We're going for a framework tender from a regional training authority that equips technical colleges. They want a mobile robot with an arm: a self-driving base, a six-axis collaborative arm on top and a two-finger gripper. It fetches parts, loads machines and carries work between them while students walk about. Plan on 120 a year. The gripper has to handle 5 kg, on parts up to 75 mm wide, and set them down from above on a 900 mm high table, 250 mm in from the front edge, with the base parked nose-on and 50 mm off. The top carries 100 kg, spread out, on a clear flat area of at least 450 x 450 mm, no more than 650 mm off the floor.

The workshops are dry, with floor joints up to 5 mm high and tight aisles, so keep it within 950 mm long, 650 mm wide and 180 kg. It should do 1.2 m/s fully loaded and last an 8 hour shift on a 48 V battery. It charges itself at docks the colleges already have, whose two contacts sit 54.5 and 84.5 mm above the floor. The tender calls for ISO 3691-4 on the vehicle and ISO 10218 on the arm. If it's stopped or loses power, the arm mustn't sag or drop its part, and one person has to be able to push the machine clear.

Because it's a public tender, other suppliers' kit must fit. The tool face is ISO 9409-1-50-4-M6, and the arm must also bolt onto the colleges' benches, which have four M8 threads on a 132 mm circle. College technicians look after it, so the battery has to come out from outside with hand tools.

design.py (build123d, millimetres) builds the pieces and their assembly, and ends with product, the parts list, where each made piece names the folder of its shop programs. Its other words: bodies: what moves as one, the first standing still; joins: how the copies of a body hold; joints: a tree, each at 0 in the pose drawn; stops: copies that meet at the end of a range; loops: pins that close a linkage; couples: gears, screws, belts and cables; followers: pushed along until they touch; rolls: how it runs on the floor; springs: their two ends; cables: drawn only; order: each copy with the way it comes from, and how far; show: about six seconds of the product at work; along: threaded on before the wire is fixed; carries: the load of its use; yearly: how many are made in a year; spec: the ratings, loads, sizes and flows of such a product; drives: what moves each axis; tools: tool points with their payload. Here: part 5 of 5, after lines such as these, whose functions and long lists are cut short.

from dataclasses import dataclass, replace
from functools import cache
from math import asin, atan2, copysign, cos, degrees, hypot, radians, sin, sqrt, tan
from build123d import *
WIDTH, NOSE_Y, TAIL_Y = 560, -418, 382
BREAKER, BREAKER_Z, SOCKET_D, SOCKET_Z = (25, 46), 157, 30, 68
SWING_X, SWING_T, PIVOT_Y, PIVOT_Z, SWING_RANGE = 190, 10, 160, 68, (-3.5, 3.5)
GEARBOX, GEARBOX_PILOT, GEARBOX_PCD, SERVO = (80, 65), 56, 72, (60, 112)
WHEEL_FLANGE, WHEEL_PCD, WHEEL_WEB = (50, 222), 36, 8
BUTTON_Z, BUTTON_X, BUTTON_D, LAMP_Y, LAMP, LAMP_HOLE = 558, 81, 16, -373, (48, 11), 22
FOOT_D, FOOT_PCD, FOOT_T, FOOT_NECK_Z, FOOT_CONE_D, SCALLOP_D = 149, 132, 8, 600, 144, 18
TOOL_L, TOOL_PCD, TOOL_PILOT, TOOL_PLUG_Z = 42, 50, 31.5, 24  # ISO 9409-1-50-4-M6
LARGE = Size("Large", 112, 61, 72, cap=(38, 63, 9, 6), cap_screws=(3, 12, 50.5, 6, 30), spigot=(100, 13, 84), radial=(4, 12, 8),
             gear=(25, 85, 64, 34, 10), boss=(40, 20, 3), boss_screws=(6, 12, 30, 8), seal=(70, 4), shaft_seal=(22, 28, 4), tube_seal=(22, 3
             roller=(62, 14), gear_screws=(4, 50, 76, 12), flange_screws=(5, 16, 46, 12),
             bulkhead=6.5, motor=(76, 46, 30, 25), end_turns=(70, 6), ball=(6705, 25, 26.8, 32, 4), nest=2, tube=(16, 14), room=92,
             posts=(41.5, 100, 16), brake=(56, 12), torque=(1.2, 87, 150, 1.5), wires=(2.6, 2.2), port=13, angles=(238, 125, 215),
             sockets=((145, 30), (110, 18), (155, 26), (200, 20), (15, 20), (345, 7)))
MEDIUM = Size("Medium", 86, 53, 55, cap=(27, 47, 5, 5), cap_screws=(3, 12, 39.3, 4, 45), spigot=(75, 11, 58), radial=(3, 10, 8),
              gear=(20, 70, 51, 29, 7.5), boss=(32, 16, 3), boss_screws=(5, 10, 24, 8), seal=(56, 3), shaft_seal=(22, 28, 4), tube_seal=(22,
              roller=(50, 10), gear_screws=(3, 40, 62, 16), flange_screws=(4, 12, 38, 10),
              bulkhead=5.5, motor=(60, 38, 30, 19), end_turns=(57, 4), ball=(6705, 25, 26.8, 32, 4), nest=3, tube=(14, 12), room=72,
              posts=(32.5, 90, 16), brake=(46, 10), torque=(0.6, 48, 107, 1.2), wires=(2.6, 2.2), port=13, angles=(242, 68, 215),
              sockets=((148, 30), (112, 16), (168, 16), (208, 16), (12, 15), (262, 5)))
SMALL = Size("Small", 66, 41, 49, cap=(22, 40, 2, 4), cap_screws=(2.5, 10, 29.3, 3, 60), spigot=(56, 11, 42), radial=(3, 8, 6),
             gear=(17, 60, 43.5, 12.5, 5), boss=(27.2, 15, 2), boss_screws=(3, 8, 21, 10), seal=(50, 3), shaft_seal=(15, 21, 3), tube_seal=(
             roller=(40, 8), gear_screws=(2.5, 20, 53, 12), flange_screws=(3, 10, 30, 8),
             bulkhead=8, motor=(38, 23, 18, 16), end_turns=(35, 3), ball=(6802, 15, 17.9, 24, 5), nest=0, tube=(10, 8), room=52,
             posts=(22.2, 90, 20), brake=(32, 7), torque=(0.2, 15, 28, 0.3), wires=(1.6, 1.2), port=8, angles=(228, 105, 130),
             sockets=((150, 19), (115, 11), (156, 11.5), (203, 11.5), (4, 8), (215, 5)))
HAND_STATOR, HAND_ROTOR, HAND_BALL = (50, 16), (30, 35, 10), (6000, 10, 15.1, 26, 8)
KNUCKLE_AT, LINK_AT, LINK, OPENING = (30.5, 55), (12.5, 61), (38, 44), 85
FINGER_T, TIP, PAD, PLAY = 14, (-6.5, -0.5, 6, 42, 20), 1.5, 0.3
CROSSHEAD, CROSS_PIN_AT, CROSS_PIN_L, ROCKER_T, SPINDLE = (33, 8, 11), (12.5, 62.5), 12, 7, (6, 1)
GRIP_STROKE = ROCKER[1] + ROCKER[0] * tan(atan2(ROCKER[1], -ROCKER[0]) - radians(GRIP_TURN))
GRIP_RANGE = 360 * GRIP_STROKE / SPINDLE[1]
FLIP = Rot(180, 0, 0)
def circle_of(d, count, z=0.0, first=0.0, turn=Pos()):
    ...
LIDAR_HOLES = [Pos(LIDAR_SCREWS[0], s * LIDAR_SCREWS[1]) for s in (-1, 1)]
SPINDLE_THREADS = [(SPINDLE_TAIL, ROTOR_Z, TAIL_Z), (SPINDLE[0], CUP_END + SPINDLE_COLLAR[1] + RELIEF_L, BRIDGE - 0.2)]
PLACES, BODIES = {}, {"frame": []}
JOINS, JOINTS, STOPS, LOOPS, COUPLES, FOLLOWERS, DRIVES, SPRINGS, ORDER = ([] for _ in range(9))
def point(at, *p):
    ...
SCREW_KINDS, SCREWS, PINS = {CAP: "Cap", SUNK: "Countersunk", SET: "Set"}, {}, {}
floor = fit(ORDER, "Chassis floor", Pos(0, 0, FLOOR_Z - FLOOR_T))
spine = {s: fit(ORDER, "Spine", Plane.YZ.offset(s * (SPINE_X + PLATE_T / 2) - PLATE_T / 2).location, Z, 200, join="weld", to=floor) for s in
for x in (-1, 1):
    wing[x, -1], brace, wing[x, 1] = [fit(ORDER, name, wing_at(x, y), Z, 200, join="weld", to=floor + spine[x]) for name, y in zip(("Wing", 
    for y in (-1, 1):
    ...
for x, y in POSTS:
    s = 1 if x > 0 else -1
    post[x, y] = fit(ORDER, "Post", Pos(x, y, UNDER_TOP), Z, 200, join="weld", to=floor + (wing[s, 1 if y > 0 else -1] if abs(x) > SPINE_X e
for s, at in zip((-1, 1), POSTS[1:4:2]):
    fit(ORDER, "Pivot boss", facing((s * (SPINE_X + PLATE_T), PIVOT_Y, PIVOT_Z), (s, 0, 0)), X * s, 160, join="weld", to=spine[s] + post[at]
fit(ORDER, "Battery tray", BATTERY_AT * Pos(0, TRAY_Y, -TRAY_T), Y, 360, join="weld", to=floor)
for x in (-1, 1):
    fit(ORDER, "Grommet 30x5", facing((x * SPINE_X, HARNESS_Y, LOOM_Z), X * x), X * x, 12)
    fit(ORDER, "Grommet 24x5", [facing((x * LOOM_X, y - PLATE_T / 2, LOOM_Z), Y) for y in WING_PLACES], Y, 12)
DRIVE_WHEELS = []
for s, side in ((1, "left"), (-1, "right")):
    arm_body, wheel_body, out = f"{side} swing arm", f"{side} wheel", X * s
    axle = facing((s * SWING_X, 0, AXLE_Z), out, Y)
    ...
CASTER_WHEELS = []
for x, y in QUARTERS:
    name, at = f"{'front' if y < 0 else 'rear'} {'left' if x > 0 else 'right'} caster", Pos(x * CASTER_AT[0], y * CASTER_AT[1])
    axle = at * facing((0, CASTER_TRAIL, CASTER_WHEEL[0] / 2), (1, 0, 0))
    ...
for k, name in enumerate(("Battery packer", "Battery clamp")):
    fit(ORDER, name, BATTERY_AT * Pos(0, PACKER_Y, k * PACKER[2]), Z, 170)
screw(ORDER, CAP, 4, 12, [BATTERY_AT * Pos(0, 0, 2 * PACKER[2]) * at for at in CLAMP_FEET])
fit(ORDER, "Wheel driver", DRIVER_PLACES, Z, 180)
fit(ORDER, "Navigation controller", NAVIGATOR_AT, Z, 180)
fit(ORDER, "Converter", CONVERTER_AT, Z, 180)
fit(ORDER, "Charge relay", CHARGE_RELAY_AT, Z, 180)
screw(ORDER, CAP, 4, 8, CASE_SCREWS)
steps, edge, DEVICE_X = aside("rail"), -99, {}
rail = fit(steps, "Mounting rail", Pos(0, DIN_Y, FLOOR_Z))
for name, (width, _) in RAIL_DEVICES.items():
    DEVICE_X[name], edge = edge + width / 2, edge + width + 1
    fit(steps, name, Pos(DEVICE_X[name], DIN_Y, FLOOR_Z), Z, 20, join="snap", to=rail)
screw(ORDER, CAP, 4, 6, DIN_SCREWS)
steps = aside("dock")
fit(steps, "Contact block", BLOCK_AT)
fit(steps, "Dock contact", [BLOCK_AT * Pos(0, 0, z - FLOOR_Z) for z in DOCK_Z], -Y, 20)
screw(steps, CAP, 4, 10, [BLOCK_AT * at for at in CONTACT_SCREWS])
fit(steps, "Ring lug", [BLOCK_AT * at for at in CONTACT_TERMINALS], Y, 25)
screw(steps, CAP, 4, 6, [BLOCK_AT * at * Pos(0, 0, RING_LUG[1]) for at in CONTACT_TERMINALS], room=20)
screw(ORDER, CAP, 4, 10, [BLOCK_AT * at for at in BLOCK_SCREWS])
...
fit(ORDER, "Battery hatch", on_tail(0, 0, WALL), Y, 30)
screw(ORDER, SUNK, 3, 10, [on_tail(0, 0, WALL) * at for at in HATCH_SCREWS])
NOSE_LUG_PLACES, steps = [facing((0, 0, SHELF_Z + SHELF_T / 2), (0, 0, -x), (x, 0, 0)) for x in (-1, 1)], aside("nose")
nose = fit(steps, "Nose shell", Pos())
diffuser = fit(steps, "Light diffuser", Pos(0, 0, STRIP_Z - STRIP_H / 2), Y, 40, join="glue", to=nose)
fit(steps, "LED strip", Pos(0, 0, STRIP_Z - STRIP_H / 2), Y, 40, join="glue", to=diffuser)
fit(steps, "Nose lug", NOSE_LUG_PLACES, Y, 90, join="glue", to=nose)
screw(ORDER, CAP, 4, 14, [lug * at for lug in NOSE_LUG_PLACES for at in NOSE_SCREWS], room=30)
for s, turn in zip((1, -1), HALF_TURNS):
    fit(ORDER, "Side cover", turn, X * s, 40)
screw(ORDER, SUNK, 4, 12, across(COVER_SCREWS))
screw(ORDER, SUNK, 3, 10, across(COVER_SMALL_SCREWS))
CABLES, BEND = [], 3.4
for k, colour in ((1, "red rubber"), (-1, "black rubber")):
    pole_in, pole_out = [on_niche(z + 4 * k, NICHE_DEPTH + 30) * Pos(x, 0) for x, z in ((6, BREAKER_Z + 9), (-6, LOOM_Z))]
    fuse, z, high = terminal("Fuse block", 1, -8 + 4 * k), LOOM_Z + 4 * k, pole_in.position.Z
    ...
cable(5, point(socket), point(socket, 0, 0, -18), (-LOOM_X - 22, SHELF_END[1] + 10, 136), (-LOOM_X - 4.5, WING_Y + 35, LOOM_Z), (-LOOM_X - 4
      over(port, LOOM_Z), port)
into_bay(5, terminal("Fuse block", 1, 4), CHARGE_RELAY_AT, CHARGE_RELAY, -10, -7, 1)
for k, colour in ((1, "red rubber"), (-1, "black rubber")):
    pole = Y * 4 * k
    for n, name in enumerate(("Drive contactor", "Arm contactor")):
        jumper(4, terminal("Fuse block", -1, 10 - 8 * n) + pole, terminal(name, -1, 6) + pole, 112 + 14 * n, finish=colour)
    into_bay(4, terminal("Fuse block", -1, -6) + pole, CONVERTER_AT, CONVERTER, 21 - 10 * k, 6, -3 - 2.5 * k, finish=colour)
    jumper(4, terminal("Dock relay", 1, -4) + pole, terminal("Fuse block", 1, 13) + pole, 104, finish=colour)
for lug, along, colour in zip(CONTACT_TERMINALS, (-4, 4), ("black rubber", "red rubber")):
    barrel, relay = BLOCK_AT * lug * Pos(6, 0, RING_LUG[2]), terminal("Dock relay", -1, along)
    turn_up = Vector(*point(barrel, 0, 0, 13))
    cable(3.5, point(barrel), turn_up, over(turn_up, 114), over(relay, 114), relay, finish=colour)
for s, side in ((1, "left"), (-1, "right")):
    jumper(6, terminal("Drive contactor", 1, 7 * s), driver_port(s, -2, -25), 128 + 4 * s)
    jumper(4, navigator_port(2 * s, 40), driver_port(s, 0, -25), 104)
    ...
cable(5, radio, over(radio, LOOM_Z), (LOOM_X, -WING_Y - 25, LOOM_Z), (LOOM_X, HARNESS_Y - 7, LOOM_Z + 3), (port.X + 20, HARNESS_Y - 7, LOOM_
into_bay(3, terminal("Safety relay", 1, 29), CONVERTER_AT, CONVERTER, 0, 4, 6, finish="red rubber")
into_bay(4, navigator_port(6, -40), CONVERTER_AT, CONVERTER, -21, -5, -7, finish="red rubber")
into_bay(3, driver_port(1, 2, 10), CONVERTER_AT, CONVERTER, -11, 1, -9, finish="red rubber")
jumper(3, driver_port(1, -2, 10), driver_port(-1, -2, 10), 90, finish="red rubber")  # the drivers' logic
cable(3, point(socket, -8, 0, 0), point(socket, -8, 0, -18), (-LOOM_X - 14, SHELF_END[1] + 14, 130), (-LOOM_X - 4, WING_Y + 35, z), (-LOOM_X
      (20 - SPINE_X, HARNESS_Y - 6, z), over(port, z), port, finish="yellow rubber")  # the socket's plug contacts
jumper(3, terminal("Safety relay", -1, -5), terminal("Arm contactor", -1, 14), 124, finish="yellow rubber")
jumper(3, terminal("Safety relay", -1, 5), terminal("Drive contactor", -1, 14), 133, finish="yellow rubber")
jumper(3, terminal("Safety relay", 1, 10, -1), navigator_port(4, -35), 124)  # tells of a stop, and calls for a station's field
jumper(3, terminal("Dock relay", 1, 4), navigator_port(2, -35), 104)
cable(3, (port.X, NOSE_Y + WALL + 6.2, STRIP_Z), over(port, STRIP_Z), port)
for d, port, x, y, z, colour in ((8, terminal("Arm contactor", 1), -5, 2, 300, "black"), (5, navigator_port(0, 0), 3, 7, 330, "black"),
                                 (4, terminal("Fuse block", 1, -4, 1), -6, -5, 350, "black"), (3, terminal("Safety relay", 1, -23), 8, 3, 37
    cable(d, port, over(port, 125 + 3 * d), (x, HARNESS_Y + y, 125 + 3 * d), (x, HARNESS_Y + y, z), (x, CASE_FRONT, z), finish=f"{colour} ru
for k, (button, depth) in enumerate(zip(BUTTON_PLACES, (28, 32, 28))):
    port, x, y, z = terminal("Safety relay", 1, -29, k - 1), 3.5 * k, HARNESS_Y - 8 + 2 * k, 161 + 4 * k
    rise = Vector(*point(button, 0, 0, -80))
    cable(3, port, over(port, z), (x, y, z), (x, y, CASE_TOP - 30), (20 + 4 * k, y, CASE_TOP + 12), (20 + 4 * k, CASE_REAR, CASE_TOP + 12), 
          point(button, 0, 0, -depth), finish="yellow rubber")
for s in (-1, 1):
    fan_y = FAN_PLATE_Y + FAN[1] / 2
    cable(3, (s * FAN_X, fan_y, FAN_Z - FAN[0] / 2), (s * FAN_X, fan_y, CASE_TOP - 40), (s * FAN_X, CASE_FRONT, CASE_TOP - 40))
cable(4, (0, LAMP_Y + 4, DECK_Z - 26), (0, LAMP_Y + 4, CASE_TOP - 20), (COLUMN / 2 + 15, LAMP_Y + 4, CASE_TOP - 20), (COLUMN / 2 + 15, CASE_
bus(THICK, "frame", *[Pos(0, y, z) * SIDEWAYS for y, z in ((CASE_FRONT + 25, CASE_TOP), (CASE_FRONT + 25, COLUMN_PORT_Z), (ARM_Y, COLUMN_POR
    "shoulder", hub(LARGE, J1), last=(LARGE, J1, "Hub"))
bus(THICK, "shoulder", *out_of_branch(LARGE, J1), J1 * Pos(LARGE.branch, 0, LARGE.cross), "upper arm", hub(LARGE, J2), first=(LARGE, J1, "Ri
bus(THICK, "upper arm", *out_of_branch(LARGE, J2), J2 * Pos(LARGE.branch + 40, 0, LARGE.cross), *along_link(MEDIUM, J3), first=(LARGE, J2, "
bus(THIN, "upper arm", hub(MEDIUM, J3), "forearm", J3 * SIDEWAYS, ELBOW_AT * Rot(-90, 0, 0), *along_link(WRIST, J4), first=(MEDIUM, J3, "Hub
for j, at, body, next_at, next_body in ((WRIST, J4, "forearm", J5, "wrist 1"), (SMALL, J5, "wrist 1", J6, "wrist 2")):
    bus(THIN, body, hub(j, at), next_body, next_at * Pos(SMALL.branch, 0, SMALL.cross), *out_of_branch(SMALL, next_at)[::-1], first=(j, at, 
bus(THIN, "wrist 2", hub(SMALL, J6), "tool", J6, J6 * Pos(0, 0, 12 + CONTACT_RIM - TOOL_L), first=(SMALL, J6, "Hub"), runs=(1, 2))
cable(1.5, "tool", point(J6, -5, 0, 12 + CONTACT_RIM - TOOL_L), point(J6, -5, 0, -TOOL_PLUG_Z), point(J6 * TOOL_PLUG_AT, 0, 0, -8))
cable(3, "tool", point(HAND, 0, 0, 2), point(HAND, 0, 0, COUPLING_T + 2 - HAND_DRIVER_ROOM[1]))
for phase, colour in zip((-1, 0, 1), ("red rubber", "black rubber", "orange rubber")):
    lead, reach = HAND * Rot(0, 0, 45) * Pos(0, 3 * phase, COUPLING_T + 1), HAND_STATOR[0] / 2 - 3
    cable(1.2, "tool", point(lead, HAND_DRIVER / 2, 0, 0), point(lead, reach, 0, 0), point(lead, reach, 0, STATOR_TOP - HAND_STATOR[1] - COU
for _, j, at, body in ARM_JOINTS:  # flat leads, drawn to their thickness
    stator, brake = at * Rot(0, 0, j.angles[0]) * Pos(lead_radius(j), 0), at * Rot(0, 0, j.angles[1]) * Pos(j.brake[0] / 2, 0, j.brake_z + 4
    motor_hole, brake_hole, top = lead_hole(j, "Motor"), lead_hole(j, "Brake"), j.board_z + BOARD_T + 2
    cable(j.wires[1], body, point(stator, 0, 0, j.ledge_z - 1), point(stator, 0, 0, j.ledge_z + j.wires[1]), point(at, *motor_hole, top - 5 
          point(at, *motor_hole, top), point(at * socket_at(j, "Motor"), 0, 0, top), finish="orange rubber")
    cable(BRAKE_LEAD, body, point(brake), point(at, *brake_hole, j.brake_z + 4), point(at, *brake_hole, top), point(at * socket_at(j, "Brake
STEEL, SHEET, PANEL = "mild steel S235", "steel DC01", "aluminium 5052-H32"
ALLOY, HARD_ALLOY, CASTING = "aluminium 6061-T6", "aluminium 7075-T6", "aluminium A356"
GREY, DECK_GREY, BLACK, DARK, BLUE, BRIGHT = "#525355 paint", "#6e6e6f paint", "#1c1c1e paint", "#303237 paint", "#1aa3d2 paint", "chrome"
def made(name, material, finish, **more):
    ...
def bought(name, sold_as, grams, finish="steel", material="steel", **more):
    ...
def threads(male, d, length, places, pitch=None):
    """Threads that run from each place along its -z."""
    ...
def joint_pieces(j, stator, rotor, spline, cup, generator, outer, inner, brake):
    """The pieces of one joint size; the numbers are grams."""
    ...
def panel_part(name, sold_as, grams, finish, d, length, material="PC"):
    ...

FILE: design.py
WHEEL_MOTOR = "brushless servo gearmotor 48 V 250 W, 15:1 planetary with flange output, encoder, PL d safety encoder and power-off brake"
THIN_BEARING = "sealed thin-section ball bearing 6705-2RS, 25 x 32 x 4"
HAND_MOTOR = "frameless brushless torque motor 50 x 16, 24 V, 0.3 N m at 5 A, 0.9 N m peak"
CASTER = "swivel castor 75 x 25, 100 high, polyurethane tread on polyamide, 80 kg"
LIDAR = "2D safety lidar 24 V 4 W, 270 degrees, 10 m, PL d, with an OSSD pair, 32 field sets on five pairs of inputs, and Ethernet"
PIECES = {
    **made("Chassis floor", STEEL, BLACK),
    **made("Spine", STEEL, BLACK),
    **made("Wing", STEEL, BLACK),
    **made("Rear wing", STEEL, BLACK),
    **made("Caster shelf", STEEL, BLACK),
    **made("Cover block", STEEL, BLACK),
    **made("Post", STEEL, BLACK),
    **made("Hatch post", STEEL, BLACK),
    **made("Pivot boss", STEEL, BLACK),
    **made("Top plate", STEEL, GREY),
    **made("Swing arm", STEEL, BLACK),
    **made("Pivot tube", STEEL, BLACK),
    **made("Stop plate", STEEL, BLACK),
    **made("Spring pad", STEEL, BLACK),
    **made("Spring peg", STEEL, BLACK),
    **made("Spring seat", STEEL, "zinc steel"),
    **made("Spring bracket", STEEL, BLACK),
    **made("Wheel spring", "spring steel", "blackened steel"),
    **made("Wheel hub", ALLOY, "aluminium"),
    **made("Battery tray", SHEET, BLACK),
    **made("Battery packer", STEEL, BLACK),
    **made("Battery clamp", STEEL, BLACK),
    **made("Lidar bracket", SHEET, BLACK),
    **made("Contact block", "PA12", "black plastic"),
    **made("Dock contact", "copper", "copper"),
    **made("Nose shell", "ABS", GREY),
    **made("Tail shell", "ABS", GREY),
    **made("Side rail", "ABS", GREY),
    **made("Side cover", "ABS", GREY),
    **made("Battery hatch", "ABS", GREY),
    **made("Corner lug", ALLOY, "aluminium"),
    **made("Nose lug", PANEL, "aluminium"),
    **made("Tail lug", ALLOY, "aluminium"),
    **made("Rail lug", ALLOY, "aluminium"),
    **made("Light diffuser", "acrylic", "#14c4ff plastic"),
    **made("Cabinet floor", STEEL, GREY),
    **made("Side riser", STEEL, BLACK),
    **made("Cross riser", STEEL, BLACK),
    **made("Riser sleeve", STEEL, BLACK),
    **made("Corner riser", STEEL, GREY),
    **made("Column", STEEL, GREY),
    **made("Column head", STEEL, GREY),
    **made("Fan plate", SHEET, GREY),
    **made("Hoop leg", STEEL, GREY),
    **made("Hoop bar", STEEL, GREY),
    **made("Door post", STEEL, GREY),
    **made("Rim", STEEL, GREY),
    **made("Cabinet skin", SHEET, GREY),
    **made("Door", PANEL, GREY),
    **made("Front deck", PANEL, DECK_GREY),
    **made("Rear deck", PANEL, DECK_GREY),
    **made("Arm plate", ALLOY, BLACK),
    **made("Foot", ALLOY, BRIGHT),
    **made("Long small housing", CASTING, DARK),
    **made("Elbow", CASTING, DARK),
    **made("Shoulder cone", ALLOY, BRIGHT),
    **made("Elbow collar", ALLOY, BRIGHT),
    **made("Forearm cone", ALLOY, BRIGHT),
    **made("Wrist collar", ALLOY, BRIGHT),
    **made("Upper arm tube", ALLOY, BRIGHT),
    **made("Forearm tube", ALLOY, BRIGHT),
    **made("Tool flange", ALLOY, BRIGHT),
    **made("Coupling", ALLOY, DARK),
    **made("Motor cup", ALLOY, DARK),
    **made("Palm", ALLOY, DARK),
    **made("Gripper spindle", "stainless steel 303", "steel",
           threads=[t for m, *ends in SPINDLE_THREADS for t in threads(True, m, max(ends) - min(ends), [Pos(0, 0, max(ends))])]),
    **made("Rotor hub", ALLOY, "aluminium"),
    **made("Crosshead", "phosphor bronze", "bronze", threads=threads(False, SPINDLE[0], CROSSHEAD[1], [Pos(0, 0, CROSSHEAD[1] / 2)])),
    **made("Knuckle", HARD_ALLOY, BLACK),
    **made("Outer link", ALLOY, BLUE),
    **made("Inner link", ALLOY, BLUE),
    **made("Finger", ALLOY, BLACK),
    **made("Finger pad", "rubber NBR", "black rubber"),
    **made("Finger spring", "spring steel", "blackened steel"),
    **joint_pieces(LARGE, 430, 130, 170, 90, 150, 470, 250, 150),
    **joint_pieces(MEDIUM, 200, 45, 92, 50, 70, 260, 115, 85),
    **joint_pieces(SMALL, 70, 14, 48, 18, 35, 125, 60, 30),
    **bought("Large bright band", "metallised seam band 12 x 1, stretched 3% onto 109", 4, "chrome", "rubber NBR"),
    **bought("Small bright band", "metallised seam band 10 x 1, stretched 3% onto 63", 2, "chrome", "rubber NBR"),
    **{f"Bearing {size} {part} ring": {"bought": f"BEARING {size}"} for size in (SMALL.ball[0], HAND_BALL[0]) for part in ("outer", "inner")},
    **bought("Bearing 6705 outer ring", THIN_BEARING, 5.3), **bought("Bearing 6705 inner ring", THIN_BEARING, 1.7),
    **{f"Wave washer {j.ball[3]}": {"bought": f"wave washer for bearing {j.ball[0]}, 2 mm free", "material": "spring steel", "grams": round(j.ball[3] ** 2 / 1400, 1)} for j in (LARGE, SMALL)},
    **{f"Stud M2.5x{j.posts[2]}": {"bought": f"ISO4026 M2.5x{j.posts[2]}"} for j in (LARGE, SMALL)},
    **bought("Encoder head", "magnetic encoder read head 3.3 V, SPI, 9 x 5 x 3.5", 1, "black plastic", "PBT-GF30"),
    **bought("Output encoder head", "magnetic encoder read chip 3.3 V, SPI, 5 x 5 x 1", 0.1, "black plastic", "PBT-GF30"),
    **bought("Gripper socket", "contact disc 16 with six gold rings, 24 V 2 A, and the CAN bus's 120 ohm end", 3, "black plastic", "PBT-GF30"),
    **bought("Gripper plug", "contact disc 16 with six sprung pins, 24 V 2 A", 3, "black plastic", "PBT-GF30"),
    **panel_part("Tool socket", "M8 tool socket, 8 poles, 24 V 1.5 A", 5, "nickel", 8, 8, "brass"),
    **bought("Gripper stator", HAND_MOTOR, 68, "copper"), **bought("Gripper rotor", HAND_MOTOR, 19),
    **bought("Gripper driver", "CAN servo driver module 32 x 32 with on-axis magnetic encoder and two-channel safe torque off, 24 V, 5 A, 10 A peak", 10, "green plastic", "FR4"),
    "Encoder magnet": {"bought": "MAGNET 4x2"},  # magnetised across its diameter
    **bought("Spindle bush", "sintered bronze bush 4 x 6 x 8", 1, "bronze", "sintered bronze"),
    **bought("Wheel gearmotor", WHEEL_MOTOR, 3300, "blackened steel", threads=threads(False, 6, 12, circle_of(GEARBOX_PCD, 4, 0, 45))),
    **bought("Wheel gearmotor flange", WHEEL_MOTOR, 550, threads=threads(False, 6, 11, circle_of(WHEEL_PCD, 6, WHEEL_FLANGE[1] - SWING_X))),
    **bought("Tyre", "polyurethane tyre 150 x 40, bore 120, bonded on", 520, "#c8842a plastic", "TPU"),
    **bought("Pivot bush", "flanged bronze bush 25 x 30 x 20", 32, "bronze", "sintered bronze"),
    **bought("Pivot washer", "large washer ISO 7093, 13 x 37 x 3", 22, "zinc steel"),
    **bought("Caster plate", CASTER, 220, "zinc steel"), **bought("Caster fork", CASTER, 170, "zinc steel"),
    **bought("Caster wheel", CASTER, 150, "#2a2a2a plastic", "PA6"),
    **bought("Lidar", LIDAR, 190, "#b4b4b4 paint", "aluminium", threads=threads(False, 4, 8, [at * FLIP for at in LIDAR_HOLES])),
    **bought("Lidar head", LIDAR, 60, "black plastic", "PC"),
    **bought("Radio", "Wi-Fi client 24 V 3 W with antenna", 120, "black plastic", "ABS"),
    **bought("Battery", "LiFePO4 battery 48 V 35 Ah, 15 cells, 60 A, with protection board, thermistor, handle and socket", 15500, "#24466e paint"),
    **bought("Battery plug", "keyed two-pole battery plug 58 V 60 A", 45, "#8a8a8a plastic", "PC"),
    **bought("Ring lug", "tinned ring lug M4 for 4 mm2, bent 90 degrees", 2, "nickel", "copper"),
    **bought("Wheel driver", "CAN servo driver 48 V, 10 A, 25 A peak, with two-channel safe torque off and separate 24 V inputs for logic and for brake", 330, "blackened steel", "aluminium"),
    **bought("Navigation controller", "navigation controller 24 V 20 W with inertial unit, Ethernet switch and CAN", 950, "aluminium", "aluminium"),
    **bought("Arm controller", "cobot controller 48 V DC, 8 A, 16 A peak, with separate logic supply, safety inputs, braking resistor and 24 V tool supply", 6500, "#c9c9c9 paint"),
    **bought("Mounting rail", "top-hat rail EN 60715 35 x 7.5, 230 long", 75, "zinc steel"),
    **bought("Fuse block", "fuse block 58 V DC: drives 30 A, arm 20 A, dock 20 A, socket 15 A, converter 5 A, arm logic 5 A", 140, "#8a8a8a plastic", "PA6 V0"),
    **bought("Drive contactor", "two-pole DC contactor 48 V 50 A, coil 24 V, mirror contact", 260, "#d8d8d8 plastic", "PA6 V0"),
    **bought("Arm contactor", "two-pole DC contactor 48 V 50 A, coil 24 V, mirror contact", 260, "#d8d8d8 plastic", "PA6 V0"),
    **bought("Dock relay", "two-pole DC relay 58 V 25 A, coil 24 V", 90, "#d8d8d8 plastic", "PA6 V0"),
    **bought("Safety relay", "modular safety relay 24 V, PL e, 20 inputs, 10 timed output pairs, speed monitor for two encoders", 480, "#e8c21a plastic", "PA6 V0"),
    **bought("Converter", "DC converter 48 V to 24 V 150 W, potted in a finned case", 330, "aluminium", "aluminium"),
    **bought("Charge relay", "two-pole DC relay 58 V 25 A, coil 48 V, with flanges", 110, "#d8d8d8 plastic", "PA6 V0"),
    **bought("LED strip", "blue LED strip 24 V 4 W", 12, "white plastic", "PVC"),
    **bought("Main breaker", "two-pole rocker circuit breaker and main switch 58 V DC 60 A", 70, "black plastic", "PA6 V0"),
    **panel_part("Charging socket", "capped charging socket 58 V 15 A, M30, with a pilot pin and two NC contacts that the plug opens", 45, "black plastic", SOCKET_D, 26),
    **panel_part("Stop button", "emergency stop button 16 mm, two NC contacts, 24 V", 22, "#d8181c plastic", BUTTON_D, 14),
    **panel_part("Green button", "lit push button 16 mm, two NO contacts, 24 V", 12, "#5fe0a0 plastic", BUTTON_D, 14),
    **panel_part("Status lamp", "LED status lamp 48 mm, 24 V 1 W", 30, "#5fe0a0 plastic", LAMP_HOLE, 16),
    **bought("Fan", "fan 60 x 25, 24 V 2 W", 60, "black plastic", "PBT-GF30"),
    **bought("Fan guard", "stamped finger guard for a 60 mm fan", 15, "zinc steel"),
    "Clinch nut M4": {"bought": "CLINCH M4"},
    **{name: {"bought": f"ISO4035 {name.split()[2]}"} for name in PLACES if name.startswith("Thin nut")},
    **{f"Panel nut M{d}": {"bought": f"panel nut M{d} x 1", "grams": 3, "finish": "black plastic", "material": "PA6", "threads": threads(False, d, 4, [Pos()], 1)}
       for d in (BUTTON_D, LAMP_HOLE, SOCKET_D)},
    **{name: {"bought": f"rubber grommet {name.split()[1]}", "grams": 4, "finish": "black rubber", "material": "rubber EPDM"} for name in PLACES if name.startswith("Grommet")},
    **{name: {"bought": f"ISO2338 {name.split()[1]}"} for name in PLACES if name.startswith("Dowel")},
    **{name: {"bought": f"hardened and ground pin ISO 8734 {name.split()[1]}, m6", "material": "hardened steel", "finish": "steel", "grams": round(d * d * length / 162, 1)}
       for name, (d, length) in PINS.items()},
    **{name: {"bought": sold_as, "finish": "blackened steel"} for name, sold_as in SCREWS.items()},
}

product = {
    "name": "Mobile manipulator with six-axis cobot arm",
    "yearly": 120,
    "pieces": PIECES,
    "bodies": BODIES,
    "joins": JOINS,
    "joints": JOINTS,
    "stops": STOPS,
    "loops": LOOPS,
    "couples": COUPLES,
    "followers": FOLLOWERS,
    "springs": SPRINGS,
    "drives": DRIVES,
    "tools": [{"on": "Palm-1", "at": point(HAND, 0, 0, LINK_AT[1] + LINK[1] + (TIP[2] + TIP[3]) / 2), "payload_kg": 5}],  # between the pads
    "rolls": {"along": [0, -1, 0], "wheels": DRIVE_WHEELS + CASTER_WHEELS},
    "cables": CABLES,
    "order": ORDER,
    "carries": [{"on": ["Rear deck-1"], "newtons": 1000}],  # the vehicle's rated 100 kg
    "show": [
        {"move": {"roll": 400}, "seconds": 1.2},
        {"move": {"base": 180, "shoulder": 30, "elbow": -50, "wrist 1": 20, "wrist 2": 30, "wrist 3": 90}, "seconds": 1.4},
        {"move": {"shoulder": 45, "elbow": -37, "wrist 1": -8, "wrist 2": 0}, "seconds": 0.7},
        {"move": {"grip": 0.6 * GRIP_RANGE}, "seconds": 1.2},
        {"move": {"base": 0, "shoulder": 15, "elbow": -15, "wrist 1": 0, "wrist 3": 0}, "seconds": 1.4},
        {"move": {"shoulder": 28, "elbow": 8, "wrist 1": -36}, "seconds": 0.7},
        {"move": {"grip": 0}, "seconds": 1.2},
    ],
    "spec": {"size": [TAIL_Y - NOSE_Y, WIDTH, None], "grams": 145000, "volts": 48, "watts": 190, "run_hours": 8,
             # 620 N at the crosshead is 100 N at each jaw. The greased spindle asks 0.4 N m for it, a short peak of 20 W, and then locks itself.
             "work": [{"drive": "grip", "by": "motor", "out": "crosshead", "travel": round(GRIP_STROKE), "newtons": 620, "rated": 600}],
             "mates": [["Tool flange-1", f"PCD {TOOL_PCD}"], ["Foot-1", f"PCD {FOOT_PCD}"]]},
}
